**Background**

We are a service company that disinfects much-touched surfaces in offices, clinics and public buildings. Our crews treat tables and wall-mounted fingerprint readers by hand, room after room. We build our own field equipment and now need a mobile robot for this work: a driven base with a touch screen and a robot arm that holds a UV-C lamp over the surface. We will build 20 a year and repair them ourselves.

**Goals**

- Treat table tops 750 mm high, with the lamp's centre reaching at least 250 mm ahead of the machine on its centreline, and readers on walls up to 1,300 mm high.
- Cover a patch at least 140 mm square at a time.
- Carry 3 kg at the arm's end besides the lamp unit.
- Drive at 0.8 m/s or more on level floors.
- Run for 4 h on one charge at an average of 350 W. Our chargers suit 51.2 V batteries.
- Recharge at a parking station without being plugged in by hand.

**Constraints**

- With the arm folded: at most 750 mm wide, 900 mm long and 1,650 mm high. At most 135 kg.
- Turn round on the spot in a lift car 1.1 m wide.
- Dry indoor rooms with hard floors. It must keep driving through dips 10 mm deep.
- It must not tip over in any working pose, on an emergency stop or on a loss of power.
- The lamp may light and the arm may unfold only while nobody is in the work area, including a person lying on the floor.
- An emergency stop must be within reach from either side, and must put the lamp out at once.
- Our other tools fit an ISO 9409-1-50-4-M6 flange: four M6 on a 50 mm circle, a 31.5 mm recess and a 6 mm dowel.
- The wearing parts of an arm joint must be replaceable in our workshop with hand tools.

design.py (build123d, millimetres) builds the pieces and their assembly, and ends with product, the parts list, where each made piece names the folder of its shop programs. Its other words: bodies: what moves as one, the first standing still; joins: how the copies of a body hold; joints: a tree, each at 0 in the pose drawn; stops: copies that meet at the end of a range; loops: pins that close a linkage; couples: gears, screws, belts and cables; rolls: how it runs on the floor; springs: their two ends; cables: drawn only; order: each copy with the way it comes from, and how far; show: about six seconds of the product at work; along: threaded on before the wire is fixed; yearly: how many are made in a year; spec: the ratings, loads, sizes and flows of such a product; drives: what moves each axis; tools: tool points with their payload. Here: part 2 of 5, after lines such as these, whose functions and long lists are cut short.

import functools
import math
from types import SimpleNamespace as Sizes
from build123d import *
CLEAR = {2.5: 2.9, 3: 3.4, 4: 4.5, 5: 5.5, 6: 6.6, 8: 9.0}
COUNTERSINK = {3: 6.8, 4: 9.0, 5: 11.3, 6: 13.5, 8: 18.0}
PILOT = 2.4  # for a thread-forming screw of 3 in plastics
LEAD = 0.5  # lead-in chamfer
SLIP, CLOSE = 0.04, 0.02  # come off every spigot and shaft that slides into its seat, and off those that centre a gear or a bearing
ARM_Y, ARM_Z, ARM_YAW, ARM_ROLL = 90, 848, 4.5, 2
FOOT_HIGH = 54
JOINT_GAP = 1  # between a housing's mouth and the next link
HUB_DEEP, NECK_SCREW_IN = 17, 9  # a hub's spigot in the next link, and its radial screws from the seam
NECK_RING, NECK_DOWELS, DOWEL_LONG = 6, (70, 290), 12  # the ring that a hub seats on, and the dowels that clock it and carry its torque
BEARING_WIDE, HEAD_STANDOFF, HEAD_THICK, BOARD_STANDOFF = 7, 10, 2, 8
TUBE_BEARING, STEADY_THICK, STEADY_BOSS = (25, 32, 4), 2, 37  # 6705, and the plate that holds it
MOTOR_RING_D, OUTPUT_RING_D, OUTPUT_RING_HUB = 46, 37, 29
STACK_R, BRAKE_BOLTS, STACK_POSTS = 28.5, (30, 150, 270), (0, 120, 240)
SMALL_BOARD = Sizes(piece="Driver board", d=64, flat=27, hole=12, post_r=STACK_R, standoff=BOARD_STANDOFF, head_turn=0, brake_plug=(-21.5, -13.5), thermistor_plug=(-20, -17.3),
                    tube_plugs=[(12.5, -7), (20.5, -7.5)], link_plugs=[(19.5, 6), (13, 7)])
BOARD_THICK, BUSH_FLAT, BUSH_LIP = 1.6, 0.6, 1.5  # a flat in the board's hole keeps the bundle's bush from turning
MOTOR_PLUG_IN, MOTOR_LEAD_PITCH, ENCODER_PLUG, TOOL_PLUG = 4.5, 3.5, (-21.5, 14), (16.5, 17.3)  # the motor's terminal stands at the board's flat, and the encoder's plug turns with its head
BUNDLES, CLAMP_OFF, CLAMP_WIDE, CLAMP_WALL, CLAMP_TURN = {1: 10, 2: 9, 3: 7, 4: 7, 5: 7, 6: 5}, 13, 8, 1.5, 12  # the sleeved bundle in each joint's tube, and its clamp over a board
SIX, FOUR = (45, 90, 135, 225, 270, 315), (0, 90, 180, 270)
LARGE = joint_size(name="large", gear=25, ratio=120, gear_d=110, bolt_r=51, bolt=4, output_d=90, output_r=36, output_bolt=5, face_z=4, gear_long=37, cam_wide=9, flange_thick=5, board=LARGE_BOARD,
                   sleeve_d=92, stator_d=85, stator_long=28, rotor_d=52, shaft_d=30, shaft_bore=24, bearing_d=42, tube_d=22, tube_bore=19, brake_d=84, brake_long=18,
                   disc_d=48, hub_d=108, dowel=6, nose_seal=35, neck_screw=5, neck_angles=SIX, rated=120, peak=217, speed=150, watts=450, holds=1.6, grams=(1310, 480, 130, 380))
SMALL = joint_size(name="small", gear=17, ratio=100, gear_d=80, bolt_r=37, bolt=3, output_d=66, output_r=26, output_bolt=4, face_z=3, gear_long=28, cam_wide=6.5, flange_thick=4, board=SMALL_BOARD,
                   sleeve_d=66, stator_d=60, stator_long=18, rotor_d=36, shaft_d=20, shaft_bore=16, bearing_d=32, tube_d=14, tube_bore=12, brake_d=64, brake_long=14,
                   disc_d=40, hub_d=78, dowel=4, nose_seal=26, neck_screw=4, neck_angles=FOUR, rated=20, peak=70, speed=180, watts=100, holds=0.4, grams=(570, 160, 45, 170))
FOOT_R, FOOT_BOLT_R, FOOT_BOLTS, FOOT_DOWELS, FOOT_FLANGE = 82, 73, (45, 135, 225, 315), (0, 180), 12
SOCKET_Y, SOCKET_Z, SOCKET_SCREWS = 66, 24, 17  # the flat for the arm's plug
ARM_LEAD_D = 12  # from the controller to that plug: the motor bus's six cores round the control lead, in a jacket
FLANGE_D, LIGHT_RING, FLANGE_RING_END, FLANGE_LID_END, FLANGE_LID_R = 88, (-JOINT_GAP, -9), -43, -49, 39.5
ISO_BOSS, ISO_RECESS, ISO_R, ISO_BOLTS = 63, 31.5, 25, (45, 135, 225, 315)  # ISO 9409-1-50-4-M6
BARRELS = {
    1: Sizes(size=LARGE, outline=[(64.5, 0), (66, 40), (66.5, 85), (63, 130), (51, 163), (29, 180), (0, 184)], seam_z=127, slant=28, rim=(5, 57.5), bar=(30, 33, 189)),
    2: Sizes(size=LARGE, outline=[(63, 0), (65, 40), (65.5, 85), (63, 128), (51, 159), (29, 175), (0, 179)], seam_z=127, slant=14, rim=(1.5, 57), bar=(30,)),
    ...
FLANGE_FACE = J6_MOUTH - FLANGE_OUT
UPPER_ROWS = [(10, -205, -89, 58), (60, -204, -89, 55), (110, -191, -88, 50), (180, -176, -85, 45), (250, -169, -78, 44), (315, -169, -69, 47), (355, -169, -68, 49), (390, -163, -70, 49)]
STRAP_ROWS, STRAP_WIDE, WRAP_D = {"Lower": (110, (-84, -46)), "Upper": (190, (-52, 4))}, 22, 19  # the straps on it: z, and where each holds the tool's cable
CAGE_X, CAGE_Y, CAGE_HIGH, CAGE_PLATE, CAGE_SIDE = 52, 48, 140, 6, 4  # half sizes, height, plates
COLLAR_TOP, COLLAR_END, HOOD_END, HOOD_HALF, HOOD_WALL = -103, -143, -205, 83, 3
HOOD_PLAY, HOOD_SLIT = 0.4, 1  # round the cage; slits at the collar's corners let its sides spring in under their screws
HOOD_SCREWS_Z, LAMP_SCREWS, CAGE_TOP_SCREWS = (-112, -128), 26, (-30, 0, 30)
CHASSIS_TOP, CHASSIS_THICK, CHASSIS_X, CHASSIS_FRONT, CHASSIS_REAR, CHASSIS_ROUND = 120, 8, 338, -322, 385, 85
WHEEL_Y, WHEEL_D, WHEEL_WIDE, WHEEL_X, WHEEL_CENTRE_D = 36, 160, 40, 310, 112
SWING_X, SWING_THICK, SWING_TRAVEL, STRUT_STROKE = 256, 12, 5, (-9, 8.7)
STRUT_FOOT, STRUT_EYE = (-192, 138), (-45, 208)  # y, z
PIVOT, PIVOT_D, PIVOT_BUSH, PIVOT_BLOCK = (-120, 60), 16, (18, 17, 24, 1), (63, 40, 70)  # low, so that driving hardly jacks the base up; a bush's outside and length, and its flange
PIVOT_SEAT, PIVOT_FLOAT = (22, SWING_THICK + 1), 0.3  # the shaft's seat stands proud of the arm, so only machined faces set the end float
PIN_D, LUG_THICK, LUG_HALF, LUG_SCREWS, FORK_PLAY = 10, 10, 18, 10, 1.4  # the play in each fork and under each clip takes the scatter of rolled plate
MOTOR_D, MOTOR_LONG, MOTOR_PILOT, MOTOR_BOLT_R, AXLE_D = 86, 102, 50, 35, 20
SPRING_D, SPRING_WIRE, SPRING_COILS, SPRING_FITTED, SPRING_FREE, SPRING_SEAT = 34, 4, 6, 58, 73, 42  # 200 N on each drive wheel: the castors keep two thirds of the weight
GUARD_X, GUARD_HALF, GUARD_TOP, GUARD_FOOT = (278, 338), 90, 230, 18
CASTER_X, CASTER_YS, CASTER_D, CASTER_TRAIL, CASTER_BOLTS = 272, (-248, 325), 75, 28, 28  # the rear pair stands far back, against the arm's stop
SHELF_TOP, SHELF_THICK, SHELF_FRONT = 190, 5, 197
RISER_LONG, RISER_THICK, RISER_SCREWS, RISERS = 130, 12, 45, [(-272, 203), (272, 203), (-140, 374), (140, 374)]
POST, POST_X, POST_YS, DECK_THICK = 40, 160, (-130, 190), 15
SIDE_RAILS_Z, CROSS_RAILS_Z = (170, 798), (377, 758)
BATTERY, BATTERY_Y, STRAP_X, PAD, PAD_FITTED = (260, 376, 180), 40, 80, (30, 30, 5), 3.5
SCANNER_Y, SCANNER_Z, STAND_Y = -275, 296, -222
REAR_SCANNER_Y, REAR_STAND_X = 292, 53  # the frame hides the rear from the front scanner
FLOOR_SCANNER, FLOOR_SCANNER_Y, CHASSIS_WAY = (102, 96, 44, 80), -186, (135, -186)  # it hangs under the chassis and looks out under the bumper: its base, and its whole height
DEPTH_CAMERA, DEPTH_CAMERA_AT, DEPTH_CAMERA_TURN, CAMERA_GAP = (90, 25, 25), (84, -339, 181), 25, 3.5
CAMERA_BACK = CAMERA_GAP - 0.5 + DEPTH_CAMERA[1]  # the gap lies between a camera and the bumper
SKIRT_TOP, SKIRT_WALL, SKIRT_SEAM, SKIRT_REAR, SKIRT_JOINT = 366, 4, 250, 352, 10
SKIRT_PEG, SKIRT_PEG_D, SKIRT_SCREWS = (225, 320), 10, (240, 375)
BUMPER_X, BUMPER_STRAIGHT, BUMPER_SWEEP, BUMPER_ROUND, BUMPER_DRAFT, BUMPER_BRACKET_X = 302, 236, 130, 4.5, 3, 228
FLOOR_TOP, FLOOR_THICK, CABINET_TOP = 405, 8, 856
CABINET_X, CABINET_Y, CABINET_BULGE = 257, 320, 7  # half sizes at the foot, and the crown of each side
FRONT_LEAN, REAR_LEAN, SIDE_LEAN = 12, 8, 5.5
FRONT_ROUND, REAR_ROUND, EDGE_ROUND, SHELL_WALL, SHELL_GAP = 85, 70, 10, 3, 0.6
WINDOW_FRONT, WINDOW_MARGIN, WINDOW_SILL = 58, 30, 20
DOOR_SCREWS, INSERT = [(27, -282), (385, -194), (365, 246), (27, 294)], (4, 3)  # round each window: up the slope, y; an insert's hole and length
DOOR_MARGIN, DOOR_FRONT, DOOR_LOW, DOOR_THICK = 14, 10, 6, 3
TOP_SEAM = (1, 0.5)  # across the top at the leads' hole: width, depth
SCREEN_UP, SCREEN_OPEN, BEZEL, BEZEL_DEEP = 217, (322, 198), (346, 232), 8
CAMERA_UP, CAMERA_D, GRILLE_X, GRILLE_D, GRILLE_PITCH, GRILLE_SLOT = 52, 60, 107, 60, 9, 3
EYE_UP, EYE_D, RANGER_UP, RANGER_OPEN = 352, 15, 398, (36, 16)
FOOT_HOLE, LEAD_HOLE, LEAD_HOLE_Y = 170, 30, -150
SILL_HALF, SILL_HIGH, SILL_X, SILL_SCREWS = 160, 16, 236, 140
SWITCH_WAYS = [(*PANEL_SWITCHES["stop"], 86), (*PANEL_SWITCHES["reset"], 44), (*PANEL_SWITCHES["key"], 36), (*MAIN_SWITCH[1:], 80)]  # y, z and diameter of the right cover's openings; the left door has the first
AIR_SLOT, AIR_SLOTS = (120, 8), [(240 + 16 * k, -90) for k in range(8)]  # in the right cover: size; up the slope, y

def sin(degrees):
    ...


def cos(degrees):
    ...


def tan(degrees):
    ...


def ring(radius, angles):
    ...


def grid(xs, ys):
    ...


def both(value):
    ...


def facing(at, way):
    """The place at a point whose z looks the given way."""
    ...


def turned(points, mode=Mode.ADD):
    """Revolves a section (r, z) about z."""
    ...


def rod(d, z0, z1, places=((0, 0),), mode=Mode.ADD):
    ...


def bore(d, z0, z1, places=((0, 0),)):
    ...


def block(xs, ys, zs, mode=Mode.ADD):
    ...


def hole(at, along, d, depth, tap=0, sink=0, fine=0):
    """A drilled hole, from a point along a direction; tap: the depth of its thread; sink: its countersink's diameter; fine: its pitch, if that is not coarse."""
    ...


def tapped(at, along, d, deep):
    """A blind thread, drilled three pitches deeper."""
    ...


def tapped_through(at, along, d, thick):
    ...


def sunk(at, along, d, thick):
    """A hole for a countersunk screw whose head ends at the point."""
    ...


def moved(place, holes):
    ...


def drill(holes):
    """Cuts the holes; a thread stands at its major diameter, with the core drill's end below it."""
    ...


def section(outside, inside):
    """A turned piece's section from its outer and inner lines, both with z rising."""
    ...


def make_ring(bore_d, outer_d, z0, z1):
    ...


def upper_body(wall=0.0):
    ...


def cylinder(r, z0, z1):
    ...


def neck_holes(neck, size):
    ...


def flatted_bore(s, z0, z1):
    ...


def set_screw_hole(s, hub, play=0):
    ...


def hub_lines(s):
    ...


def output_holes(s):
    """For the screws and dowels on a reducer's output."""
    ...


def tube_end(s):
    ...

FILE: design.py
def make_brake(s):
    middle = s.brake_z + s.brake_long / 2
    with BuildPart() as brake:
        rod(s.brake_d, s.brake_z, s.rear_z)
        bore(s.bearing_d + 6 + SLIP, s.brake_z, s.brake_z + 1.8)
        bore(s.end_d + 7, s.brake_z, s.rear_z)
        bore(s.disc_d + 1, middle - 1.5, middle + 1.5)
        bore(CLEAR[3], s.brake_z, s.rear_z, ring(STACK_R, BRAKE_BOLTS))
        bore(6, s.brake_z + 7, s.rear_z, ring(STACK_R, BRAKE_BOLTS))
        bore(3, s.rear_z - 7.5, s.rear_z, ring(STACK_R, STACK_POSTS))
        set_screw_hole(s, "brake disc", 0.5)
        block((-s.brake_d, -min(s.lead_r - 3, s.board.flat)), both(7), (s.brake_z, s.rear_z - 2), Mode.SUBTRACT)
        block((-s.brake_d, -s.board.flat), both(7), (s.brake_z, s.rear_z), Mode.SUBTRACT)  # this edge and the encoder head's keep the motor's leads 4 from the turning ring
    return brake.part


def make_brake_disc(s):
    middle = s.brake_z + s.brake_long / 2
    with BuildPart() as disc:
        rod(s.end_d + 6, s.brake_z + 2, s.rear_z + 1)
        rod(s.disc_d, middle - 1.3, middle + 1.3)
        flatted_bore(s, s.brake_z, s.rear_z + 1)
        set_screw_hole(s, "brake disc")
    return disc.part


def make_motor_ring(s):
    with BuildPart() as part:
        rod(s.end_d + 6, s.rear_z + 1, s.rear_z + 4)
        rod(MOTOR_RING_D, s.rear_z + 4, s.rear_z + 9)
        bore(OUTPUT_RING_D + 2, s.rear_z + 6, s.rear_z + 9)
        flatted_bore(s, s.rear_z + 1, s.rear_z + 6)
        set_screw_hole(s, "motor ring")
    return part.part


def make_output_ring(s):
    with BuildPart() as part:
        rod(OUTPUT_RING_D, s.rear_z + 6.6, s.rear_z + 9)
        rod(OUTPUT_RING_HUB, s.rear_z + 9, s.steady_z + 0.5)
        rod(TUBE_BEARING[0] + 2, s.rear_z + 9, s.steady_z + 1)
        rod(TUBE_BEARING[0] - CLOSE, s.rear_z + 9, tube_end(s))
        bore(s.tube_d, s.rear_z, tube_end(s))
        set_screw_hole(s, "output ring")
    return part.part


def round_board(board, thick):
    rod(board.d, 0, thick)
    block((-board.d, -board.flat), both(board.d), (0, thick), Mode.SUBTRACT)
    bore(3.2, 0, thick, ring(board.post_r, STACK_POSTS))


def make_encoder_head():
    with BuildPart() as head:
        round_board(SMALL_BOARD, HEAD_THICK)
        bore(OUTPUT_RING_HUB + 1.5, 0, HEAD_THICK)
        block((ENCODER_PLUG[0] - 3, ENCODER_PLUG[0] + 2), [ENCODER_PLUG[1] + v for v in both(4)], (HEAD_THICK, HEAD_THICK + 3))
    return head.part


def bush_hole(board):
    with BuildSketch() as outline:
        Circle(board.hole / 2)
        with Locations((board.hole - BUSH_FLAT, 0)):
            Rectangle(board.hole, board.hole, mode=Mode.SUBTRACT)
        fillet(outline.vertices(), 1)
    return outline.sketch


def make_driver_board(board):
    with BuildPart() as part:
        round_board(board, BOARD_THICK)
        extrude(bush_hole(board), amount=BOARD_THICK, mode=Mode.SUBTRACT)
    return part.part


def make_bundle_bush(number):
    """It is slit, and the board's hole closes it on the bundle."""
    board = BARRELS[number].size.board
    with BuildPart() as bush:
        extrude(bush_hole(board), amount=BOARD_THICK)
        rod(board.hole + 2 * BUSH_LIP, -BUSH_LIP, 0)
        rod(board.hole + 2 * BUSH_LIP, BOARD_THICK, BOARD_THICK + 3)
        bore(BUNDLES[number] - 0.4, -BUSH_LIP, BOARD_THICK + 3)
    return bush.part


def make_bundle_clamp(d):
    """A loop clamp for a bundle that runs along x; its screw stands at the origin."""
    r = d / 2 + CLAMP_WALL
    with BuildPart() as clamp:
        block(both(CLAMP_WIDE / 2), (-CLAMP_OFF, 0), (0, CLAMP_WALL))
        rod(CLAMP_WIDE, 0, CLAMP_WALL)
        with Locations((0, -CLAMP_OFF, r)):
            Cylinder(r, CLAMP_WIDE, rotation=(0, 90, 0))
            Cylinder(d / 2 - 0.2, CLAMP_WIDE, rotation=(0, 90, 0), mode=Mode.SUBTRACT)
        bore(CLEAR[3], 0, CLAMP_WALL)
    return clamp.part


def make_joint_seal(s):
    """A flat back with a thin lip, drawn 0.25 into the link that it rubs on."""
    inner, outer, tip = s.gear_d / 2 + 1, min(b.outline[0][0] for b in BARRELS.values() if b.size is s) - 0.7, -JOINT_GAP - 0.25
    with BuildPart() as seal:
        turned([(inner, 0), (inner, -0.4), (outer - 2.5, -0.4), (outer - 0.4, tip), (outer, tip + 0.15), (outer - 1.7, -0.4), (outer, -0.4), (outer, 0)])
    return seal.part


# ================================================================ arm: foot and tool flange
FOOT_NECK = Plane((0, 0, FOOT_HIGH), (0, -1, 0), (0, 0, -1)).location


def foot_lines():
    top, seat = BARRELS[1].outline[0][0], LARGE.hub_d / 2
    flare = [(round(FOOT_R - 2 - (FOOT_R - 2 - top) * sin(a), 1), round(42 - (42 - FOOT_FLANGE) * cos(a), 1)) for a in range(0, 91, 15)]
    outside = [(FOOT_R, 0), (FOOT_R, FOOT_FLANGE - 2), *flare, (top, FOOT_HIGH)]
    return outside, [(58, 0), (58, 14), (LARGE.neck_way_r, FOOT_HIGH - HUB_DEEP - NECK_RING), (LARGE.neck_way_r, FOOT_HIGH - HUB_DEEP), (seat, FOOT_HIGH - HUB_DEEP), (seat, FOOT_HIGH - LEAD), (seat + LEAD, FOOT_HIGH)]


def foot_holes():
    holes = [hole((x, y, 0), (0, 0, 1), CLEAR[8], FOOT_FLANGE) for x, y in ring(FOOT_BOLT_R, FOOT_BOLTS)] + [hole((x, y, 0), (0, 0, 1), 6, 9) for x, y in ring(FOOT_BOLT_R, FOOT_DOWELS)]
    holes += [hole((0, -SOCKET_Y, SOCKET_Z), (0, 1, 0), 16, 23), *(tapped((x, -SOCKET_Y, SOCKET_Z), (0, 1, 0), 3, 7) for x in both(SOCKET_SCREWS))]
    return holes + neck_holes(FOOT_NECK, LARGE)


def make_foot():
    with BuildPart() as foot:
        turned(section(*foot_lines()))
        bore(16, FOOT_FLANGE - 2, FOOT_HIGH, ring(FOOT_BOLT_R, FOOT_BOLTS))
        block(both(60), (-FOOT_R, -SOCKET_Y), (FOOT_FLANGE - 2, FOOT_HIGH), Mode.SUBTRACT)
        drill(foot_holes())
    return foot.part


def make_cable_strap(z, hold):
    """A hook-and-loop band round the upper arm and the tool's cable."""
    _, x0, x1, _ = min(UPPER_ROWS, key=lambda row: abs(row[0] - z))
    with BuildPart() as strap:
        for out, mode in ((1.6, Mode.ADD), (0.1, Mode.SUBTRACT)):
            add(upper_body(-out), mode=mode)
            with BuildSketch(Plane.XY.offset(z - 1)):
                with BuildLine():
                    CenterArc(((x0 + x1) / 2, 0), 40 + out, 0, 360)
                    CenterArc(hold, WRAP_D + out, 0, 360)
                make_hull()
            extrude(amount=STRAP_WIDE + 2, mode=mode)
        block(both(300), both(100), (z, z + STRAP_WIDE), Mode.INTERSECT)
    return strap.part


def make_arm_plug():
    """The bulkhead socket with the cable's hood on it; z looks out from the foot."""
    with BuildPart() as plug:
        with BuildSketch():
            RectangleRounded(44, 27, 5)
        extrude(amount=4)
        for z, wide, high in ((4, 26, 26), (46, 26, 26), (74, 19, 19)):
            with BuildSketch(Plane.XY.offset(z)):
                RectangleRounded(wide, high, 7)
        loft(ruled=True)
        block(both(14), (-3, 16), (14, 22))  # the latch: a stirrup with a thumb piece
        block(both(7), (14, 17), (14, 36))
        rod(15, -10, 0)
        bore(CLEAR[3], 0, 4, grid(both(SOCKET_SCREWS), [0]))
    return plug.part


def make_plug_gland():
    with BuildPart() as gland:
        turned([(ARM_LEAD_D / 2, 74), (8, 74), (8, 91), (7, 94), (ARM_LEAD_D / 2, 94)])
        for z, flats in ((74, 20), (82, 19)):
            with BuildSketch(Plane.XY.offset(z)):
                RegularPolygon(flats / 2, 6, major_radius=False)
                Circle(ARM_LEAD_D / 2, mode=Mode.SUBTRACT)
            extrude(amount=6)
    return gland.part


LED_SEAT = 38
SOCKET_SPOT, SOCKET_PITCH, FLANGE_DOWEL = (13, 0.7), 0.5, (-FLANGE_LID_R, 0)  # the flat spot under the tool socket, and its M8 x 0.5
TOOL_SOCKET = facing((FLANGE_D / 2 - SOCKET_SPOT[1], 0, -32), (1, 0, 0))


def flange_ring_lines():
    s, r = SMALL, FLANGE_D / 2
    outside = [(r, FLANGE_RING_END), (r, LIGHT_RING[1]), (LED_SEAT, LIGHT_RING[1]), (LED_SEAT, -JOINT_GAP - 0.5), *[(x, z - 0.5 * (z < 0)) for x, z in hub_lines(s)[0][3:]]]
    return outside, [(35 + LEAD, FLANGE_RING_END), (35, FLANGE_RING_END + LEAD), (35, -6), (s.tube_bore / 2 + 2, -6), (s.tube_bore / 2, -4), (s.tube_bore / 2, s.face_z + 2)]


def flange_ring_holes():
    return [*output_holes(SMALL), *(tapped((x, y, FLANGE_RING_END), (0, 0, 1), 3, 8) for x, y in ring(FLANGE_LID_R, range(30, 360, 60))), hole((*FLANGE_DOWEL, FLANGE_RING_END), (0, 0, 1), SMALL.dowel, 10),
            hole(TOOL_SOCKET.position, (-1, 0, 0), 8, 8.6, 8.6, fine=SOCKET_PITCH), hole((-LED_SEAT - 1, 0, -5.5), (0.7, 0, -0.7), 3, 7)]


def make_flange_ring():
    with BuildPart() as part:
        turned(section(*flange_ring_lines()))
        add(TOOL_SOCKET * cylinder(SOCKET_SPOT[0] / 2, 0, 2), mode=Mode.SUBTRACT)
        drill(flange_ring_holes())
    return part.part


def tool_flange_lines():
    r, boss, pilot = FLANGE_D / 2, ISO_BOSS / 2 - 0.02, 35 - SLIP / 2
    outside = [(boss - LEAD, FLANGE_FACE), (boss, FLANGE_FACE + LEAD), (boss, FLANGE_LID_END), (r - 0.5, FLANGE_LID_END), (r, FLANGE_LID_END + 0.5), (r, FLANGE_RING_END), (pilot, FLANGE_RING_END),
               (pilot, FLANGE_RING_END + 2.5), (pilot - LEAD, FLANGE_RING_END + 3)]
    return outside, [(ISO_RECESS / 2 + LEAD, FLANGE_FACE), (ISO_RECESS / 2, FLANGE_FACE + LEAD), (ISO_RECESS / 2, FLANGE_FACE + 6), (6, FLANGE_FACE + 6), (6, FLANGE_RING_END + 3)]


def tool_flange_holes():
    return [*(tapped((x, y, FLANGE_FACE), (0, 0, 1), 6, 12) for x, y in ring(ISO_R, ISO_BOLTS)), hole((0, ISO_R, FLANGE_FACE), (0, 0, 1), 6, 8), hole((*FLANGE_DOWEL, FLANGE_RING_END), (0, 0, -1), SMALL.dowel, 4),
            *(sunk((x, y, FLANGE_LID_END), (0, 0, 1), 3, 6.3) for x, y in ring(FLANGE_LID_R, range(30, 360, 60)))]


def make_tool_flange():
    with BuildPart() as flange:
        turned(section(*tool_flange_lines()))
        drill(tool_flange_holes())
    return flange.part


def light_ring_lines():
    return [(FLANGE_D / 2, z) for z in LIGHT_RING[::-1]], [(LED_SEAT + 2, z) for z in LIGHT_RING[::-1]]


def make_light_ring():
    with BuildPart() as part:
        turned(section(*light_ring_lines()))
    return part.part


def make_led_strip():
    return make_ring(2 * LED_SEAT + SLIP, 2 * LED_SEAT + 4 - SLIP, LIGHT_RING[1], LIGHT_RING[0] - 1)


def make_tool_socket():
    with BuildPart() as socket:
        turned([(0, -9), (4, -9), (4, 0), (5.5, 0), (5.5, 2), (4.5, 2), (4.5, 6), (3.2, 6), (3.2, 3), (0, 3)])
    return socket.part


# ================================================================ tool
INNER_X = CAGE_X - CAGE_SIDE


TOOL_PILOT_D = 16


def tool_pilot_lines():
    """It centres the tool in the flange's recess; z = 0 on the flange."""
    shank, head = (TOOL_PILOT_D - CLOSE) / 2, (ISO_RECESS - CLOSE) / 2
    return [(shank - LEAD, LEAD - CAGE_PLATE), (shank, 2 * LEAD - CAGE_PLATE), (shank, 0), (head, 0), (head, 5 - LEAD), (head - LEAD, 5)], [(5, LEAD - CAGE_PLATE), (5, 5)]


def make_tool_pilot():
    with BuildPart() as pilot:
        turned(section(*tool_pilot_lines()))
    return pilot.part


def tool_top_holes():
    return [hole((0, -ISO_R, CAGE_PLATE), (0, 0, -1), 6, CAGE_PLATE + 1), hole((0, 0, CAGE_PLATE), (0, 0, -1), TOOL_PILOT_D, CAGE_PLATE + 1), *(tapped((x, y, CAGE_PLATE / 2), (-x, 0, 0), 3, 8) for x, y in grid(both(INNER_X), CAGE_TOP_SCREWS))]


def make_tool_top():
    with BuildPart() as plate:
        block(both(INNER_X), both(CAGE_Y), (0, CAGE_PLATE))
        bore(CLEAR[6], 0, CAGE_PLATE, ring(ISO_R, ISO_BOLTS))
        drill(tool_top_holes())
    return plate.part


FACE_SCREWS_Z, TOOL_GLAND = (-20, *HOOD_SCREWS_Z), (8, -26)


def tool_face_holes():
    return [hole((*TOOL_GLAND, CAGE_PLATE), (0, 0, -1), 12, CAGE_PLATE, CAGE_PLATE, fine=1.5), *(tapped((x, z, CAGE_PLATE / 2), (-x, 0, 0), 3, 7.5) for x, z in grid(both(INNER_X), FACE_SCREWS_Z))]


def make_tool_face():
    """Front and back of the cage; y is the height."""
    with BuildPart() as plate:
        with BuildSketch():
            with Locations((0, -(CAGE_HIGH + CAGE_PLATE) / 2)):
                Rectangle(2 * INNER_X, CAGE_HIGH - CAGE_PLATE)
            with Locations(*grid(both(32), (-38, -86))):
                RectangleRounded(9, 40, 3, mode=Mode.SUBTRACT)
        extrude(amount=CAGE_PLATE)
        drill(tool_face_holes())
    return plate.part


def tool_side_holes():
    rim = CAGE_Y - CAGE_PLATE / 2
    sinks = [*grid(CAGE_TOP_SCREWS, [-CAGE_PLATE / 2]), *grid(both(LAMP_SCREWS), [CAGE_PLATE / 2 - CAGE_HIGH])]
    return [hole((u, z, CAGE_SIDE), (0, 0, -1), CLEAR[3], CAGE_SIDE + 1) for u, z in sinks[:3] + grid(both(rim), FACE_SCREWS_Z)] + [sunk((u, z, CAGE_SIDE), (0, 0, -1), 3, CAGE_SIDE + 1) for u, z in sinks[3:]]


def make_tool_side():
    with BuildPart() as plate:
        with BuildSketch():
            with Locations((0, -(CAGE_HIGH + 2) / 2)):
                Rectangle(2 * CAGE_Y, CAGE_HIGH + 2)
            with Locations((0, -34), (0, -88)):
                RectangleRounded(56, 42, 5, mode=Mode.SUBTRACT)
        extrude(amount=CAGE_SIDE)
        drill(tool_side_holes())
    return plate.part


LAMP_BOLTS, LAMP_DRIVER_BOLTS, LAMP_WAY = grid(both(28), both(22)), grid(both(38), both(16)), (39, 0)


def lamp_plate_holes():
    return [*(tapped((x, y, CAGE_PLATE / 2), (-x, 0, 0), 3, 8) for x, y in grid(both(INNER_X), both(LAMP_SCREWS))),
            *(tapped_through((x, y, CAGE_PLATE), (0, 0, -1), 3, CAGE_PLATE) for x, y in [*LAMP_BOLTS, *LAMP_DRIVER_BOLTS, *grid(both(19), [-36])])]


def make_lamp_plate():
    with BuildPart() as plate:
        block(both(INNER_X), both(CAGE_Y - CAGE_PLATE - 0.2), (0, CAGE_PLATE))
        bore(8.5, 0, CAGE_PLATE, [(0, 0)])  # for the bush round the lamp's leads
        bore(8, 0, CAGE_PLATE, [LAMP_WAY])
        drill(lamp_plate_holes())
    return plate.part


def make_lamp():
    """Nine UV-C emitters on a heat spreader"""
    with BuildPart() as lamp:
        block(both(33), both(27), (0, -4))
        rod(9, -4, -8, grid((-15, 0, 15), (-15, 0, 15)))
        bore(CLEAR[3], 0, -4, LAMP_BOLTS)
    return lamp.part


def make_lamp_driver():
    with BuildPart() as driver:
        block(both(33), both(27), (0, 100))
        for y in range(-20, 21, 8):
            for x in both(30):
                block((x - 3, x + 3), (y - 2, y + 2), (14, 100), Mode.SUBTRACT)
        for _, y in LAMP_DRIVER_BOLTS[:2]:
            block(both(43), (y - 5, y + 5), (0, 3))
        bore(CLEAR[3], 0, 3, LAMP_DRIVER_BOLTS)
    return driver.part


def make_tool_camera():
    with BuildPart() as camera:
        block(both(23), (-41, -31), (0, -3))
        block(both(13), (-CAGE_Y + 0.2, -31), (-3, -10))
        rod(7, -10, -13, [(0, -38)])
        bore(CLEAR[3], 0, -3, grid(both(19), [-36]))
    return camera.part


def make_hood():
    with BuildPart() as hood:
        for wall, mode in ((HOOD_WALL, Mode.ADD), (0, Mode.SUBTRACT)):
            for z, x, y in (*((z, CAGE_X + HOOD_PLAY, CAGE_Y + HOOD_PLAY) for z in (COLLAR_TOP, COLLAR_END)), (HOOD_END, HOOD_HALF - HOOD_WALL, HOOD_HALF - HOOD_WALL)):
                with BuildSketch(Plane.XY.offset(z)):
                    Rectangle(2 * (x + wall), 2 * (y + wall))
            loft(ruled=True, mode=mode)
        with BuildSketch(Plane.XZ), Locations(*grid(both(CAGE_X - HOOD_SLIT / 2), [COLLAR_TOP])):
            SlotOverall(2 * (COLLAR_TOP + CAGE_HIGH - 1), HOOD_SLIT, rotation=90)
        extrude(amount=HOOD_HALF, both=True, mode=Mode.SUBTRACT)
        block(both(13.5), (-70, -40), (-CAGE_HIGH - 2.5, -CAGE_HIGH - 10.5), Mode.SUBTRACT)
        drill([hole((x, y, z), (-x, 0, 0), CLEAR[3], HOOD_WALL + 2) for x in both(CAGE_X + HOOD_WALL + 1) for y, z in grid(both(CAGE_Y - CAGE_PLATE / 2), HOOD_SCREWS_Z)])
    return hood.part


# ================================================================ cabinet
FRONT = Plane((0, -CABINET_Y, FLOOR_TOP), (1, 0, 0), (0, -cos(FRONT_LEAN), sin(FRONT_LEAN)))  # y runs up the slope, z looks out


def cabinet_side_view(inset, low, back=0):
    """The cabinet's outline from the side, moved in by inset and its front further by back, down to the height low."""
    front = lambda z: back - CABINET_Y + (z - FLOOR_TOP) * tan(FRONT_LEAN) + inset / cos(FRONT_LEAN)
    rear = lambda z: CABINET_Y - (z - FLOOR_TOP) * tan(REAR_LEAN) - inset / cos(REAR_LEAN)
    top = CABINET_TOP - inset
    with BuildSketch() as view:
        Polygon((front(low), low), (rear(low), low), (rear(top), top), (front(top), top), align=None)
        fillet(view.vertices().group_by(Axis.Y)[-1].sort_by(Axis.X)[0], FRONT_ROUND - inset)
        fillet(view.vertices().group_by(Axis.Y)[-1].sort_by(Axis.X)[-1], REAR_ROUND - inset)
    return view.sketch


CROWN = (CABINET_Y**2 + CABINET_BULGE**2) / (2 * CABINET_BULGE)


@functools.cache
def cabinet_body(inset=0.0, low=FLOOR_TOP):
    with BuildPart() as body:
        extrude(Plane.YZ * cabinet_side_view(inset, low), amount=CABINET_X + 40, both=True)
        for side in both(1):
            flank = Plane((side * (CABINET_X + CABINET_BULGE), 0, FLOOR_TOP), (0, 1, 0), (-side * sin(SIDE_LEAN), 0, cos(SIDE_LEAN)))
            with BuildSketch(flank):
                with Locations((0, side * CROWN)):
                    Circle(CROWN - inset)
            extrude(amount=700, both=True, mode=Mode.INTERSECT)
        fillet([e for e in body.edges() if abs(e.center().X) > CABINET_X / 2 and e.center().Z > low + 1], EDGE_ROUND - inset)
    return body.part


def side_window():
    with BuildSketch() as window:
        add(cabinet_side_view(WINDOW_MARGIN, FLOOR_TOP + WINDOW_SILL, WINDOW_FRONT - WINDOW_MARGIN))
        fillet(window.vertices().group_by(Axis.Y)[0], 10)
    return window.sketch


def grille_slots():
    """(x, up, length) of each slot."""
    rows = [k * GRILLE_PITCH for k in range(-3, 4)]
    return [(x, CAMERA_UP + up, round(math.sqrt(GRILLE_D**2 - 4 * up**2))) for x in both(GRILLE_X) for up in rows]


def front_openings():
    with BuildSketch() as openings:
        with Locations((0, SCREEN_UP)):
            RectangleRounded(*BEZEL, 8)
        with Locations((0, RANGER_UP)):
            RectangleRounded(*RANGER_OPEN, 2)
        with Locations((0, EYE_UP)):
            Circle(EYE_D / 2)
        with Locations((0, CAMERA_UP)):
            Circle(CAMERA_D / 2)
        for x, up, long in grille_slots():
            with Locations((x, up)):
                SlotOverall(long, GRILLE_SLOT)
    return openings.sketch


def sill_screw_places(side=1):
    """On the outside of the shell, with z looking out."""
    z = SILL_HIGH / 2 + 1
    x = CABINET_X + CABINET_BULGE * (1 - (SILL_SCREWS / CABINET_Y) ** 2) - z * tan(SIDE_LEAN)
    return [facing((side * (x - 0.1), y, FLOOR_TOP + z), (side * cos(SIDE_LEAN), 0, sin(SIDE_LEAN))) for y in both(SILL_SCREWS)]


def side_place(side):
    """The middle of a side's foot: x runs up the slope and z looks out."""
    return Plane((side * (CABINET_X + CABINET_BULGE), 0, FLOOR_TOP), (-side * sin(SIDE_LEAN), 0, cos(SIDE_LEAN)), (side * cos(SIDE_LEAN), 0, sin(SIDE_LEAN))).location


def round_crown(up, along):
    """On a side's curved face, with z looking out."""
    return Pos(up, 0, -CROWN) * Rot(-math.degrees(along / CROWN), 0, 0) * Pos(0, 0, CROWN)


def door_screw_places(side):
    return [side_place(side) * round_crown(up, -side * y) for up, y in DOOR_SCREWS]


def shell_holes():
    return [h for side in both(1) for seats, cut in ((sill_screw_places(side), sunk((0, 0, 0), (0, 0, -1), 3, 5)), (door_screw_places(side), hole((0, 0, 0.1), (0, 0, -1), INSERT[0], 5)))
            for seat in seats for h in moved(seat, [cut])]


def door_outline(side):
    """x runs up the slope and y to the rear."""
    with BuildSketch() as outline:
        add(Pos(-FLOOR_TOP, 0) * cabinet_side_view(DOOR_MARGIN, FLOOR_TOP + DOOR_LOW, DOOR_FRONT).mirror(Plane(z_dir=(1, -1, 0), origin=(0, 0, 0))))
        fillet(outline.vertices().group_by(Axis.X)[0], 8)
        with Locations(*DOOR_SCREWS):
            Circle(CLEAR[3] / 2, mode=Mode.SUBTRACT)
        for y, z, d in SWITCH_WAYS if side > 0 else SWITCH_WAYS[:1]:
            with Locations(((z - FLOOR_TOP) / cos(SIDE_LEAN), y)):
                Circle(d / 2, mode=Mode.SUBTRACT)
        if side > 0:
            with Locations(*AIR_SLOTS):
                SlotOverall(*AIR_SLOT, rotation=90, mode=Mode.SUBTRACT)
    return outline.sketch


def make_door(side=-1):
    """The left one gives the way to the converters, the left fan, the base board and the back of the screen; the right one is the cover round the switches."""
    with BuildPart() as door:
        with BuildSketch(Plane.YZ), Locations((0, -CROWN)):
            Circle(CROWN + DOOR_THICK)
            Circle(CROWN, mode=Mode.SUBTRACT)
        extrude(amount=CABINET_TOP - FLOOR_TOP)
        extrude(door_outline(side), amount=12, both=True, mode=Mode.INTERSECT)
        if side > 0:
            mirror(about=Plane.XZ, mode=Mode.REPLACE)
    return door.part


def make_cabinet_shell():
    with BuildPart() as shell:
        add(cabinet_body(0, FLOOR_TOP + SHELL_GAP))
        add(cabinet_body(SHELL_WALL, FLOOR_TOP - 10), mode=Mode.SUBTRACT)
        extrude(Plane.YZ * side_window(), amount=CABINET_X + 40, both=True, mode=Mode.SUBTRACT)
        extrude(FRONT * front_openings(), amount=12, both=True, mode=Mode.SUBTRACT)
        bore(FOOT_HOLE, CABINET_TOP - 10, CABINET_TOP + 1, [(0, ARM_Y)])
        bore(LEAD_HOLE, CABINET_TOP - 15, CABINET_TOP + 1, [(0, LEAD_HOLE_Y)])
        block(both(CABINET_X), [LEAD_HOLE_Y + v for v in both(TOP_SEAM[0] / 2)], (CABINET_TOP - TOP_SEAM[1], CABINET_TOP + 1), Mode.SUBTRACT)
        drill(shell_holes())
    return shell.part


def make_sill():
    with BuildPart() as sill:
        block((SILL_X, CABINET_X + 20), both(SILL_HALF), (FLOOR_TOP, FLOOR_TOP + SILL_HIGH))
        add(cabinet_body(SHELL_WALL, FLOOR_TOP - 10), mode=Mode.INTERSECT)
        block((SILL_X - 16, SILL_X), both(SILL_HALF), (FLOOR_TOP, FLOOR_TOP + 6))
        bore(CLEAR[4], FLOOR_TOP, FLOOR_TOP + 6, grid([SILL_X - 8], both(SILL_SCREWS - 20)))
        drill([h for seat in sill_screw_places() for h in moved(seat, [hole((0, 0, 0), (0, 0, -1), PILOT, 14)])])
    return sill.part


# The pieces behind the front are drawn in its plane: y up the slope, z out.
SCREEN, SCREEN_FACE = (330, 206, 12), -BEZEL_DEEP - 2
SCREEN_BAR_SCREWS = grid(both(30), (SCREEN_UP - 116, SCREEN_UP + 116))
SENSOR_SCREWS = grid(both(24), [(EYE_UP + RANGER_UP) / 2])
CARRIER_BACK = -SHELL_WALL - 9


def make_bezel():
    wide, high = BEZEL[0] - 0.6, BEZEL[1] - 0.6
    with BuildPart() as bezel:
        with BuildSketch(), Locations((0, SCREEN_UP)):
            RectangleRounded(wide, high, 8)
        extrude(amount=SCREEN_FACE)
        block(both(wide / 2 - 10), (SCREEN_UP - high / 2 - 10, SCREEN_UP + high / 2 + 10), (-SHELL_WALL, SCREEN_FACE))
        block(both(32), (SCREEN_UP + high / 2, RANGER_UP - 16), (-SHELL_WALL, CARRIER_BACK))
        block(both(32), (RANGER_UP - 16, RANGER_UP + 16), (-SHELL_WALL - 5, CARRIER_BACK))
        rod(11, -SHELL_WALL, SCREEN_FACE - SCREEN[2], SCREEN_BAR_SCREWS)
        with BuildSketch(), Locations((0, SCREEN_UP)):
            RectangleRounded(wide - 2, high - 2, 7)
        with BuildSketch(Plane.XY.offset(-BEZEL_DEEP)), Locations((0, SCREEN_UP)):
            RectangleRounded(*SCREEN_OPEN, 1.5)
        loft(mode=Mode.SUBTRACT)
        with BuildSketch(), Locations((0, SCREEN_UP)):
            RectangleRounded(*SCREEN_OPEN, 1.5)
        extrude(amount=-20, mode=Mode.SUBTRACT)
        for side in both(1):  # a clip over each side of the screen
            block((side * (SCREEN_OPEN[0] / 2 - 7), side * (SCREEN_OPEN[0] / 2 + 1)), (SCREEN_UP - 24, SCREEN_UP + 24), (-BEZEL_DEEP, SCREEN_FACE))
        bore(EYE_D, 0, -20, [(0, EYE_UP)])
        block(both(RANGER_OPEN[0] / 2), (RANGER_UP - RANGER_OPEN[1] / 2, RANGER_UP + RANGER_OPEN[1] / 2), (0, -20), Mode.SUBTRACT)
        bore(PILOT, SCREEN_FACE - SCREEN[2], SCREEN_FACE - SCREEN[2] + 11, SCREEN_BAR_SCREWS)
        bore(PILOT, CARRIER_BACK, -SHELL_WALL, SENSOR_SCREWS)
    return bezel.part


VESA = grid(both(37.5), (SCREEN_UP - 37.5, SCREEN_UP + 37.5))  # VESA 75


def make_screen():
    with BuildPart() as screen:
        with BuildSketch(Plane.XY.offset(SCREEN_FACE)), Locations((0, SCREEN_UP)):
            RectangleRounded(*SCREEN[:2], 5)
        extrude(amount=-SCREEN[2])
        block(both(147), (SCREEN_UP - 85, SCREEN_UP + 88), (SCREEN_FACE, SCREEN_FACE - 0.6), Mode.SUBTRACT)
        bore(4, SCREEN_FACE - SCREEN[2], SCREEN_FACE - 4, VESA)
    return screen.part

def make_screen_bar():
    with BuildPart() as bar:
        with BuildSketch():
            with Locations((0, SCREEN_UP)):
                RectangleRounded(96, 248, 8)
            with Locations((0, SCREEN_UP - 76), (0, SCREEN_UP), (0, SCREEN_UP + 76)):
                Circle(22, mode=Mode.SUBTRACT)
        extrude(amount=2)
        bore(CLEAR[4], 0, 2, VESA)
        bore(CLEAR[3], 0, 2, SCREEN_BAR_SCREWS)
    return bar.part


def make_front_sensor():
    """A small camera and a ranging sensor on one plate."""
    with BuildPart() as sensor:
        block(both(29), (EYE_UP - 9, RANGER_UP + 12), (CARRIER_BACK, CARRIER_BACK - 2))
        rod(EYE_D - 1, CARRIER_BACK, -2, [(0, EYE_UP)])
        bore(6, -2, -3, [(0, EYE_UP)])
        block(both(RANGER_OPEN[0] / 2 - 0.5), (RANGER_UP - 7.5, RANGER_UP + 7.5), (CARRIER_BACK, -3))
        bore(5, -3, -4, grid(both(7), [RANGER_UP]))
        bore(CLEAR[3], CARRIER_BACK, CARRIER_BACK - 2, SENSOR_SCREWS)
    return sensor.part


EARS = grid(both(37), [0])


def make_carrier():
    with BuildPart() as carrier:
        with BuildSketch(Plane.XY.offset(-SHELL_WALL)), Locations((0, CAMERA_UP)):
            RectangleRounded(2 * GRILLE_X + 90, 72, 10)
        extrude(amount=-9)
        for x in (-GRILLE_X, 0, GRILLE_X):
            bore(CAMERA_D, 0, CARRIER_BACK, [(x, CAMERA_UP)])
            bore(PILOT, 0, CARRIER_BACK, [(x + u, CAMERA_UP) for u, _ in EARS])
    return carrier.part


def make_speaker():
    with BuildPart() as speaker:
        turned([(0, -8), (8, -8), (26, 0), (33, 0), (33, -2), (28, -2), (18, -14), (18, -26), (0, -26)])
        block(both(42), both(7), (0, -2))
        bore(52, 0, -2)
        bore(CLEAR[3], 0, -2, EARS)
    return speaker.part


def make_front_camera():
    with BuildPart() as camera:
        turned([(0, 7), (20, 6.5), (29.5, 5), (29.5, 0), (33, 0), (33, -2), (26, -2), (26, -22), (0, -22)])
        block(both(42), both(7), (0, -2))
        bore(9, 5, 8, [(0, 14)])
        bore(CLEAR[3], 0, -2, EARS)
    return camera.part


# ================================================================ base: chassis and frame
AXLE = (WHEEL_Y, WHEEL_D / 2)
POSTS = grid(both(POST_X), POST_YS)
CASTERS = grid(both(CASTER_X), CASTER_YS)
LUG_XS = [SWING_X + way * (SWING_THICK + LUG_THICK + FORK_PLAY) / 2 for way in both(1)]
LUGS = [(side * x, STRUT_FOOT[0]) for side in both(1) for x in LUG_XS]
PIVOT_JOURNAL = PIVOT_BLOCK[0] + 2 * PIVOT_BUSH[3] + PIVOT_FLOAT
PIVOT_BLOCK_X = SWING_X + SWING_THICK / 2 - PIVOT_SEAT[1] - PIVOT_JOURNAL / 2
PIVOT_SCREWS, PIVOT_DOWELS = grid(both(17), both(12)), grid([0], both(12))  # from the block's middle
GUARD_SCREWS = grid((GUARD_X[0] + 14, GUARD_X[1] - 14), both(GUARD_HALF + GUARD_FOOT - 7))
STRAP_SCREWS = both(BATTERY[1] / 2 + 16)
STAND_SCREWS = grid(both(20), (STAND_Y + 24, STAND_Y + 44))
CHARGER_SCREWS = grid(both(44), [CHASSIS_REAR - 9])
SCANNER_BOLTS = grid(both(22), (-8, 28))
FLOOR_SCANNER_BOLTS = grid(both(42), both(30))
REAR_STAND_SCREWS = grid((REAR_STAND_X + 24, REAR_STAND_X + 44), (REAR_SCANNER_Y - 24, REAR_SCANNER_Y + 8))
COVER_HOLES, SHELF_COVER_HOLES = grid((290, 322), (-182, -155, -128)), grid((296, 322), (225, 262, 305))  # threads for the outer side covers


def depth_camera_place(side):
    """The middle of its face; it looks along -y."""
    x, y, z = DEPTH_CAMERA_AT
    return Pos(side * x, y, z) * Rot(0, 0, side * DEPTH_CAMERA_TURN)


def on_plan(place, points):
    return [tuple((place * Pos(p)).position)[:2] for p in points]


CAMERA_FOOT_SCREWS = grid(both(18), [CAMERA_BACK + 23])
# Bumper and front skirts are screwed on from the open side: y, z
BUMPER_SCREWS, CHEEK_SCREW, BUMPER_BRACKET_THICK = grid((-238, -220), [135]), (-254, 135), 12
BUMPER_BLOCK_Y, BUMPER_BLOCK_TOP = (-254, -204), 150
BUMPER_BLOCK_SCREWS = grid([BUMPER_BRACKET_X - BUMPER_BRACKET_THICK], (BUMPER_BLOCK_Y[0] + 7, BUMPER_BLOCK_Y[1] - 7))
CHEEK_WEB = (BUMPER_BRACKET_X + BUMPER_BRACKET_THICK / 2, 6)  # its inner face and thickness


def chassis_holes():
    def threads(d, places):
        return [tapped_through((x, y, CHASSIS_THICK), (0, 0, -1), d, CHASSIS_THICK) for x, y in places]

    def each_side(places):
        return [(side * x, y) for side in both(1) for x, y in places]

    return [*threads(6, [(x + u, y + v) for x, y in CASTERS for u, v in grid(both(CASTER_BOLTS), both(CASTER_BOLTS))]),
            *threads(4, each_side([(x, WHEEL_Y + y) for x, y in GUARD_SCREWS]) + STAND_SCREWS + [p for side in both(1) for p in on_plan(depth_camera_place(side), CAMERA_FOOT_SCREWS)]),
            *threads(5, each_side([*grid([STRAP_X], [BATTERY_Y + y for y in STRAP_SCREWS]), *COVER_HOLES]) + CHARGER_SCREWS),
            *(sunk((x, FLOOR_SCANNER_Y + y, CHASSIS_THICK), (0, 0, -1), 5, CHASSIS_THICK + 1) for x, y in FLOOR_SCANNER_BOLTS),
            *(hole((x, y + v, CHASSIS_THICK), (0, 0, -1), CLEAR[5], CHASSIS_THICK + 1) for x, y in LUGS for v in both(LUG_SCREWS)),
            *(hole((x, y, CHASSIS_THICK), (0, 0, -1), CLEAR[5], CHASSIS_THICK + 1) for x, y in each_side(BUMPER_BLOCK_SCREWS)),
            *(hole((x, y, CHASSIS_THICK), (0, 0, -1), d, CHASSIS_THICK + 1) for d, places in ((CLEAR[6], PIVOT_SCREWS), (6, PIVOT_DOWELS)) for x, y in each_side(on_plan(Pos(PIVOT_BLOCK_X, PIVOT[0]), places))),
            *(hole((x + u, y, CHASSIS_THICK), (0, 0, -1), CLEAR[5], CHASSIS_THICK + 1) for x, y in RISERS for u in both(RISER_SCREWS))]


def make_chassis():
    with BuildPart() as chassis:
        with BuildSketch() as plan:
            with Locations((0, (CHASSIS_FRONT + CHASSIS_REAR) / 2)):
                RectangleRounded(2 * CHASSIS_X, CHASSIS_REAR - CHASSIS_FRONT, CHASSIS_ROUND)
            for side in both(1):
                bay = [(142, -50), (244, -50), (244, -114), (268, -114), (268, -50), (284, -50), (284, -86), (350, -86), (350, 86), (284, 86), (284, 56), (142, 56)]
                Polygon(*[(side * x, WHEEL_Y + y) for x, y in bay[::side]], align=None, mode=Mode.SUBTRACT)
            fillet(plan.vertices().filter_by(lambda v: abs(v.Y - WHEEL_Y) < 120), 4)
        extrude(amount=CHASSIS_THICK)
        bore(CLEAR[8], 0, CHASSIS_THICK, POSTS)
        bore(FLOOR_WAY_D, 0, CHASSIS_THICK, [CHASSIS_WAY])
        bore(12, 0, CHASSIS_THICK, [(x, SCANNER_Y + y) for x, y in SCANNER_BOLTS])
        drill(chassis_holes())
    return chassis.part


def profile_outline():
    """A 40 mm section with four 8 mm slots"""
    side = [(-18.5, 20), (-4.1, 20), (-4.1, 15.7), (-10.2, 15.7), (-10.2, 12.8), (-5, 7.6), (5, 7.6), (10.2, 12.8), (10.2, 15.7), (4.1, 15.7), (4.1, 20), (18.5, 20)]
    return [(round(x * cos(a) + y * sin(a), 1), round(y * cos(a) - x * sin(a), 1)) for a in FOUR for x, y in side]


PROFILE_BORE, SLOT_LIP = 6.8, 4.3
POST_LONG, RAIL_LONG = ARM_Z - DECK_THICK - CHASSIS_TOP, 2 * POST_X - POST


def profile_holes(long, crossed=False):
    holes = [hole((0, 0, 0), (0, 0, 1), 8, 24, 24), hole((0, 0, long), (0, 0, -1), 8, 24, 24)]
    if crossed:
        holes += [hole((0, -POST / 2, z - CHASSIS_TOP), (0, 1, 0), CLEAR[8], POST + 1) for z in SIDE_RAILS_Z] + [hole((-POST / 2, 0, z - CHASSIS_TOP), (1, 0, 0), CLEAR[8], POST + 1) for z in CROSS_RAILS_Z]
    return holes


def make_profile(long, crossed=False):
    with BuildPart() as profile:
        with BuildSketch():
            Polygon(*profile_outline()[::-1], align=None)
            Circle(PROFILE_BORE / 2, mode=Mode.SUBTRACT)
        extrude(amount=long)
        drill(profile_holes(long, crossed))
    return profile.part


def deck_holes():
    return [*(sunk((x, y, DECK_THICK), (0, 0, -1), 8, DECK_THICK + 1) for x, y in POSTS), *(tapped_through((x, y + ARM_Y, DECK_THICK), (0, 0, -1), 8, DECK_THICK) for x, y in ring(FOOT_BOLT_R, FOOT_BOLTS)),
            *(hole((x, y + ARM_Y, DECK_THICK), (0, 0, -1), 6, 8) for x, y in ring(FOOT_BOLT_R, FOOT_DOWELS))]


def make_deck():
    with BuildPart() as deck:
        with BuildSketch():
            with Locations((0, sum(POST_YS) / 2)):
                RectangleRounded(2 * POST_X + POST, POST_YS[1] - POST_YS[0] + POST, 8)
            with Locations((0, POST_YS[0] - POST / 2)):
                RectangleRounded(90, 90, 20, mode=Mode.SUBTRACT)
        extrude(amount=DECK_THICK)
        drill(deck_holes())
    return deck.part


WHEEL_DRIVER, WHEEL_DRIVER_AT = (64, 96, 36), (218, 278)


def shelf_holes():
    driver = [(side * WHEEL_DRIVER_AT[0] + u, WHEEL_DRIVER_AT[1] + v) for side in both(1) for u, v in unit_screws(WHEEL_DRIVER)]
    return [*(hole((x + u, y, SHELF_THICK), (0, 0, -1), CLEAR[5], SHELF_THICK + 1, sink=COUNTERSINK[5] * (y > SKIRT_REAR)) for x, y in RISERS for u in both(RISER_SCREWS)),
            *(tapped_through((x, y, SHELF_THICK), (0, 0, -1), d, SHELF_THICK) for d, places in ((4, driver + REAR_STAND_SCREWS), (5, [(side * x, y) for side in both(1) for x, y in (SKIRT_SCREWS, *SHELF_COVER_HOLES)])) for x, y in places)]


def make_shelf():
    with BuildPart() as shelf:
        with BuildSketch() as plan:
            with Locations((0, (SHELF_FRONT + CHASSIS_REAR) / 2)):
                Rectangle(2 * CHASSIS_X, CHASSIS_REAR - SHELF_FRONT)
            fillet(plan.vertices().group_by(Axis.Y)[-1], CHASSIS_ROUND - 20)
            with Locations((0, SHELF_FRONT)):
                RectangleRounded(2 * POST_X + POST + 6, 110, 10, mode=Mode.SUBTRACT)
        extrude(amount=SHELF_THICK)
        drill(shelf_holes())
    return shelf.part


RISER_HIGH = SHELF_TOP - SHELF_THICK - CHASSIS_TOP


def riser_holes():
    return [tapped((x, y, RISER_THICK / 2), (0, 1 if y == 0 else -1, 0), 5, 13) for x, y in grid(both(RISER_SCREWS), (0, RISER_HIGH))]


def make_riser():
    with BuildPart() as riser:
        block(both(RISER_LONG / 2), (0, RISER_HIGH), (0, RISER_THICK))
        drill(riser_holes())
    return riser.part


# ================================================================ base: wheels
def from_pivot(point):
    return (point[0] - PIVOT[0], point[1] - PIVOT[1])


MOTOR_BOLTS, PIVOT_BOLTS, PIVOT_FLANGE = ring(MOTOR_BOLT_R, FOOT_BOLTS), ring(17, FOOT_BOLTS), (44, 6)


def swing_arm_holes():
    axle = from_pivot(AXLE)
    plain = [((0, 0), PIVOT_SEAT[0]), (from_pivot(STRUT_EYE), PIN_D + 2), *(((axle[0] + u, axle[1] + v), CLEAR[6]) for u, v in MOTOR_BOLTS)]
    return [*(hole((x, y, SWING_THICK), (0, 0, -1), d, SWING_THICK + 2) for (x, y), d in plain), *(tapped_through((x, y, SWING_THICK), (0, 0, -1), 5, SWING_THICK) for x, y in PIVOT_BOLTS)]


def make_swing_arm():
    """x runs to the rear and y up, from the pivot."""
    axle, eye, knee = from_pivot(AXLE), from_pivot(STRUT_EYE), (64, 10)
    with BuildPart() as arm:
        with BuildSketch():
            for (a, a_r), (b, b_r) in ((((0, 0), 24), (axle, 30)), ((eye, 13), (axle, 22)), ((knee, 13), (eye, 13))):
                lean = math.degrees(math.atan2(b[1] - a[1], b[0] - a[0]))
                turn = math.degrees(math.acos((a_r - b_r) / math.dist(a, b)))
                Polygon(*[(p[0] + r * cos(lean + way * turn), p[1] + r * sin(lean + way * turn)) for p, r, way in ((a, a_r, 1), (a, a_r, -1), (b, b_r, -1), (b, b_r, 1))], align=None)
            Polygon(knee, axle, eye, align=None)
            Circle(24)
            with Locations(eye):
                Circle(13)
            with Locations(axle):
                Circle(47)
                Circle(MOTOR_PILOT / 2 + 0.15, mode=Mode.SUBTRACT)
        extrude(amount=SWING_THICK)
        drill(swing_arm_holes())
    return arm.part


PIVOT_DOWN = CHASSIS_TOP - CHASSIS_THICK - PIVOT[1]


def pivot_block_holes():
    return [hole((-PIVOT_BLOCK[0] / 2, 0, -PIVOT_DOWN), (1, 0, 0), PIVOT_BUSH[0], PIVOT_BLOCK[0] + 1), *(tapped((x, y, 0), (0, 0, -1), 6, 14) for x, y in PIVOT_SCREWS),
            *(hole((x, y, 0), (0, 0, -1), 6, DOWEL_LONG / 2 + 1) for x, y in PIVOT_DOWELS)]


def make_pivot_block():
    """It hangs under the chassis, with a bush at each end of its bore."""
    with BuildPart() as part:
        Box(*PIVOT_BLOCK, align=(Align.CENTER, Align.CENTER, Align.MAX))
        drill(pivot_block_holes())
    return part.part


def make_pivot_bush():
    outer, long, flange, thick = PIVOT_BUSH
    with BuildPart() as bush:
        rod(flange, 0, thick)
        rod(outer + 0.04, 0, thick - long)
        bore(PIVOT_D + 0.02, thick, thick - long)
    return bush.part


PIVOT_LONG = PIVOT_SEAT[1] + PIVOT_JOURNAL


def pivot_shaft_line():
    """z runs inward from under its flange."""
    r, seat, (flange, thick) = (PIVOT_D - CLOSE) / 2, (PIVOT_SEAT[0] - CLOSE) / 2, PIVOT_FLANGE
    return [(flange / 2, -thick), (flange / 2, 0), (seat, 0), (seat, PIVOT_SEAT[1] - LEAD), (seat - LEAD, PIVOT_SEAT[1]), (r, PIVOT_SEAT[1]), (r, PIVOT_LONG - LEAD), (r - LEAD, PIVOT_LONG)]


def pivot_shaft_holes():
    return [tapped((0, 0, PIVOT_LONG), (0, 0, -1), 6, 15), *(hole((x, y, -PIVOT_FLANGE[1]), (0, 0, 1), CLEAR[5], PIVOT_FLANGE[1] + 0.5) for x, y in PIVOT_BOLTS)]


def make_pivot_shaft():
    with BuildPart() as shaft:
        turned([(0, -PIVOT_FLANGE[1]), *pivot_shaft_line(), (0, PIVOT_LONG)])
        drill(pivot_shaft_holes())
    return shaft.part


LUG_HIGH = STRUT_FOOT[1] - CHASSIS_TOP


def lug_holes():
    return [hole((0, LUG_HIGH, LUG_THICK), (0, 0, -1), PIN_D, LUG_THICK + 2), *(tapped((x, 0, LUG_THICK / 2), (0, 1, 0), 5, 9.5) for x in both(LUG_SCREWS))]


def make_lug():
    with BuildPart() as lug:
        with BuildSketch() as side:
            Rectangle(2 * LUG_HALF, LUG_HIGH + 12, align=(Align.CENTER, Align.MIN))
            fillet(side.vertices().group_by(Axis.Y)[-1], 12)
        extrude(amount=LUG_THICK)
        drill(lug_holes())
    return lug.part


FORK_WIDE = SWING_THICK + FORK_PLAY + 2 * LUG_THICK
PIN_GRIP = FORK_WIDE + FORK_PLAY


def pin_line():
    r = (PIN_D - SLIP) / 2
    return [(7.5, -3), (7.5, 0), (r, 0), (r, PIN_GRIP + 2.5), (r - 1, PIN_GRIP + 3.5)]


def make_pin():
    with BuildPart() as pin:
        turned([(0, -3), *pin_line(), (0, PIN_GRIP + 3.5)])
        add(make_ring(8, 12, PIN_GRIP, PIN_GRIP + 1.1), mode=Mode.SUBTRACT)
    return pin.part


STRUT_LONG = math.dist(STRUT_FOOT, STRUT_EYE)


STRUT_BARREL, PISTON = (24, 22, 84), (16, 59, 67)  # diameter, from and to


def make_strut_body():
    """z runs up the strut from its foot; its pins lie along x. Spring and collar go on over the foot's eye, and the piston meets the ends of its bore."""
    with BuildPart() as body:
        Cylinder(9, SWING_THICK, rotation=(0, 90, 0))
        block(both(SWING_THICK / 2), both(7), (0, STRUT_BARREL[1]))
        rod(*STRUT_BARREL)
        bore(PISTON[0] + 0.1, PISTON[1] + STRUT_STROKE[0], PISTON[2] + STRUT_STROKE[1])
        bore(10.1, PISTON[2], STRUT_BARREL[2])
        Cylinder(PIN_D / 2, 40, rotation=(0, 90, 0), mode=Mode.SUBTRACT)
    return body.part


def make_strut_collar():
    with BuildPart() as collar:
        rod(SPRING_D + 2, SPRING_SEAT - 6, SPRING_SEAT)
        bore(STRUT_BARREL[0], SPRING_SEAT - 6, SPRING_SEAT)
        bore(4, SPRING_SEAT - 6, SPRING_SEAT, ring(SPRING_D / 2 + 1, range(0, 360, 60)))
    return collar.part


def make_strut_rod():
    seat, half = SPRING_SEAT + SPRING_FITTED, FORK_WIDE / 2
    with BuildPart() as part:
        rod(*PISTON)
        rod(10, PISTON[2], STRUT_LONG - 32)
        rod(SPRING_D + 2, seat, seat + 4)
        rod(STRUT_BARREL[0], seat - 6, seat)
        block(both(half), both(9), (STRUT_LONG - 36, STRUT_LONG))
        with Locations((0, 0, STRUT_LONG)):
            Cylinder(10, 2 * half, rotation=(0, 90, 0))
            Box(SWING_THICK + FORK_PLAY, 30, 60, mode=Mode.SUBTRACT)
            Cylinder(PIN_D / 2, 40, rotation=(0, 90, 0), mode=Mode.SUBTRACT)
    return part.part


def make_spring():
    return make_ring(SPRING_D - 2 * SPRING_WIRE, SPRING_D, 0, SPRING_FITTED)


# Motor, shaft and wheel: z runs outward from the motor's flange
WHEEL_Z = WHEEL_X - WHEEL_WIDE / 2 - (SWING_X - SWING_THICK / 2)
AXLE_END = WHEEL_Z + 29.5


MOTOR_GLAND = facing((0, 41, -50), (0, 1, 0))


def make_gearmotor():
    with BuildPart() as motor:
        turned([(0, -MOTOR_LONG), (32, -MOTOR_LONG), (34, -MOTOR_LONG + 2), (34, -82), (40, -82), (40, -42), (MOTOR_D / 2, -40), (MOTOR_D / 2, 0), (MOTOR_PILOT / 2, 0), (MOTOR_PILOT / 2, 10), (0, 10)])
        bore(26.1, -25, 10)
        add(MOTOR_GLAND * cylinder(9, -4, 0))
        add(MOTOR_GLAND * cylinder(6, -10, 0), mode=Mode.SUBTRACT)
        bore(6, -14, 0, MOTOR_BOLTS)
    return motor.part


def make_axle():
    with BuildPart() as axle:
        turned([(0, -24.9), (13, -24.9), (13, WHEEL_Z), (AXLE_D / 2 - 0.02, WHEEL_Z), (AXLE_D / 2 - 0.02, AXLE_END - 1), (AXLE_D / 2 - 1, AXLE_END), (0, AXLE_END)])
        block(both(3), (6.5, 11), (WHEEL_Z + 2, WHEEL_Z + 27), Mode.SUBTRACT)
        bore(6, AXLE_END - 16, AXLE_END)
    return axle.part


def make_key():
    with BuildPart() as key:
        block(both(3), (6.5, 12.5), (WHEEL_Z + 2, WHEEL_Z + 27))
    return key.part


def make_wheel_centre():
    r, z = WHEEL_CENTRE_D / 2, WHEEL_Z
    with BuildPart() as centre:
        turned([(AXLE_D / 2, z), (22, z), (26, z + 14), (r - 10, z + 14), (r - 6, z), (r, z), (r, z + WHEEL_WIDE), (r - 4, z + WHEEL_WIDE + 2), (18, z + WHEEL_WIDE + 2), (16, z + 30), (AXLE_D / 2, z + 30)])
        block(both(3.02), (0, 12.8), (z, z + 30), Mode.SUBTRACT)
    return centre.part


def make_tyre():
    with BuildPart() as tyre:
        rod(WHEEL_D, WHEEL_Z, WHEEL_Z + WHEEL_WIDE)
        fillet(tyre.edges().filter_by(GeomType.CIRCLE), 8)
        bore(WHEEL_CENTRE_D, WHEEL_Z, WHEEL_Z + WHEEL_WIDE)
    return tyre.part


def hat(half, high, foot, thick):
    """The centre line of a sheet that stands on two feet."""
    low, top = thick / 2, high - thick / 2
    return [(-half - foot, low), (-half, low), (-half, top), (half, top), (half, low), (half + foot, low)]


# Bent sheets: centre line, thickness, inner radius
GUARD = (hat(GUARD_HALF, GUARD_TOP - CHASSIS_TOP, GUARD_FOOT, 1.5), 1.5, 1.5)
STRAP = (hat(BATTERY[1] / 2 + 3, BATTERY[2] + PAD_FITTED + 2, 23, 2), 2, 2)
STAND = ([(SCANNER_Y - 22, SCANNER_Z - 2), (STAND_Y, SCANNER_Z - 2), (STAND_Y, CHASSIS_TOP + 2), (STAND_Y + 54, CHASSIS_TOP + 2)], 4, 4)
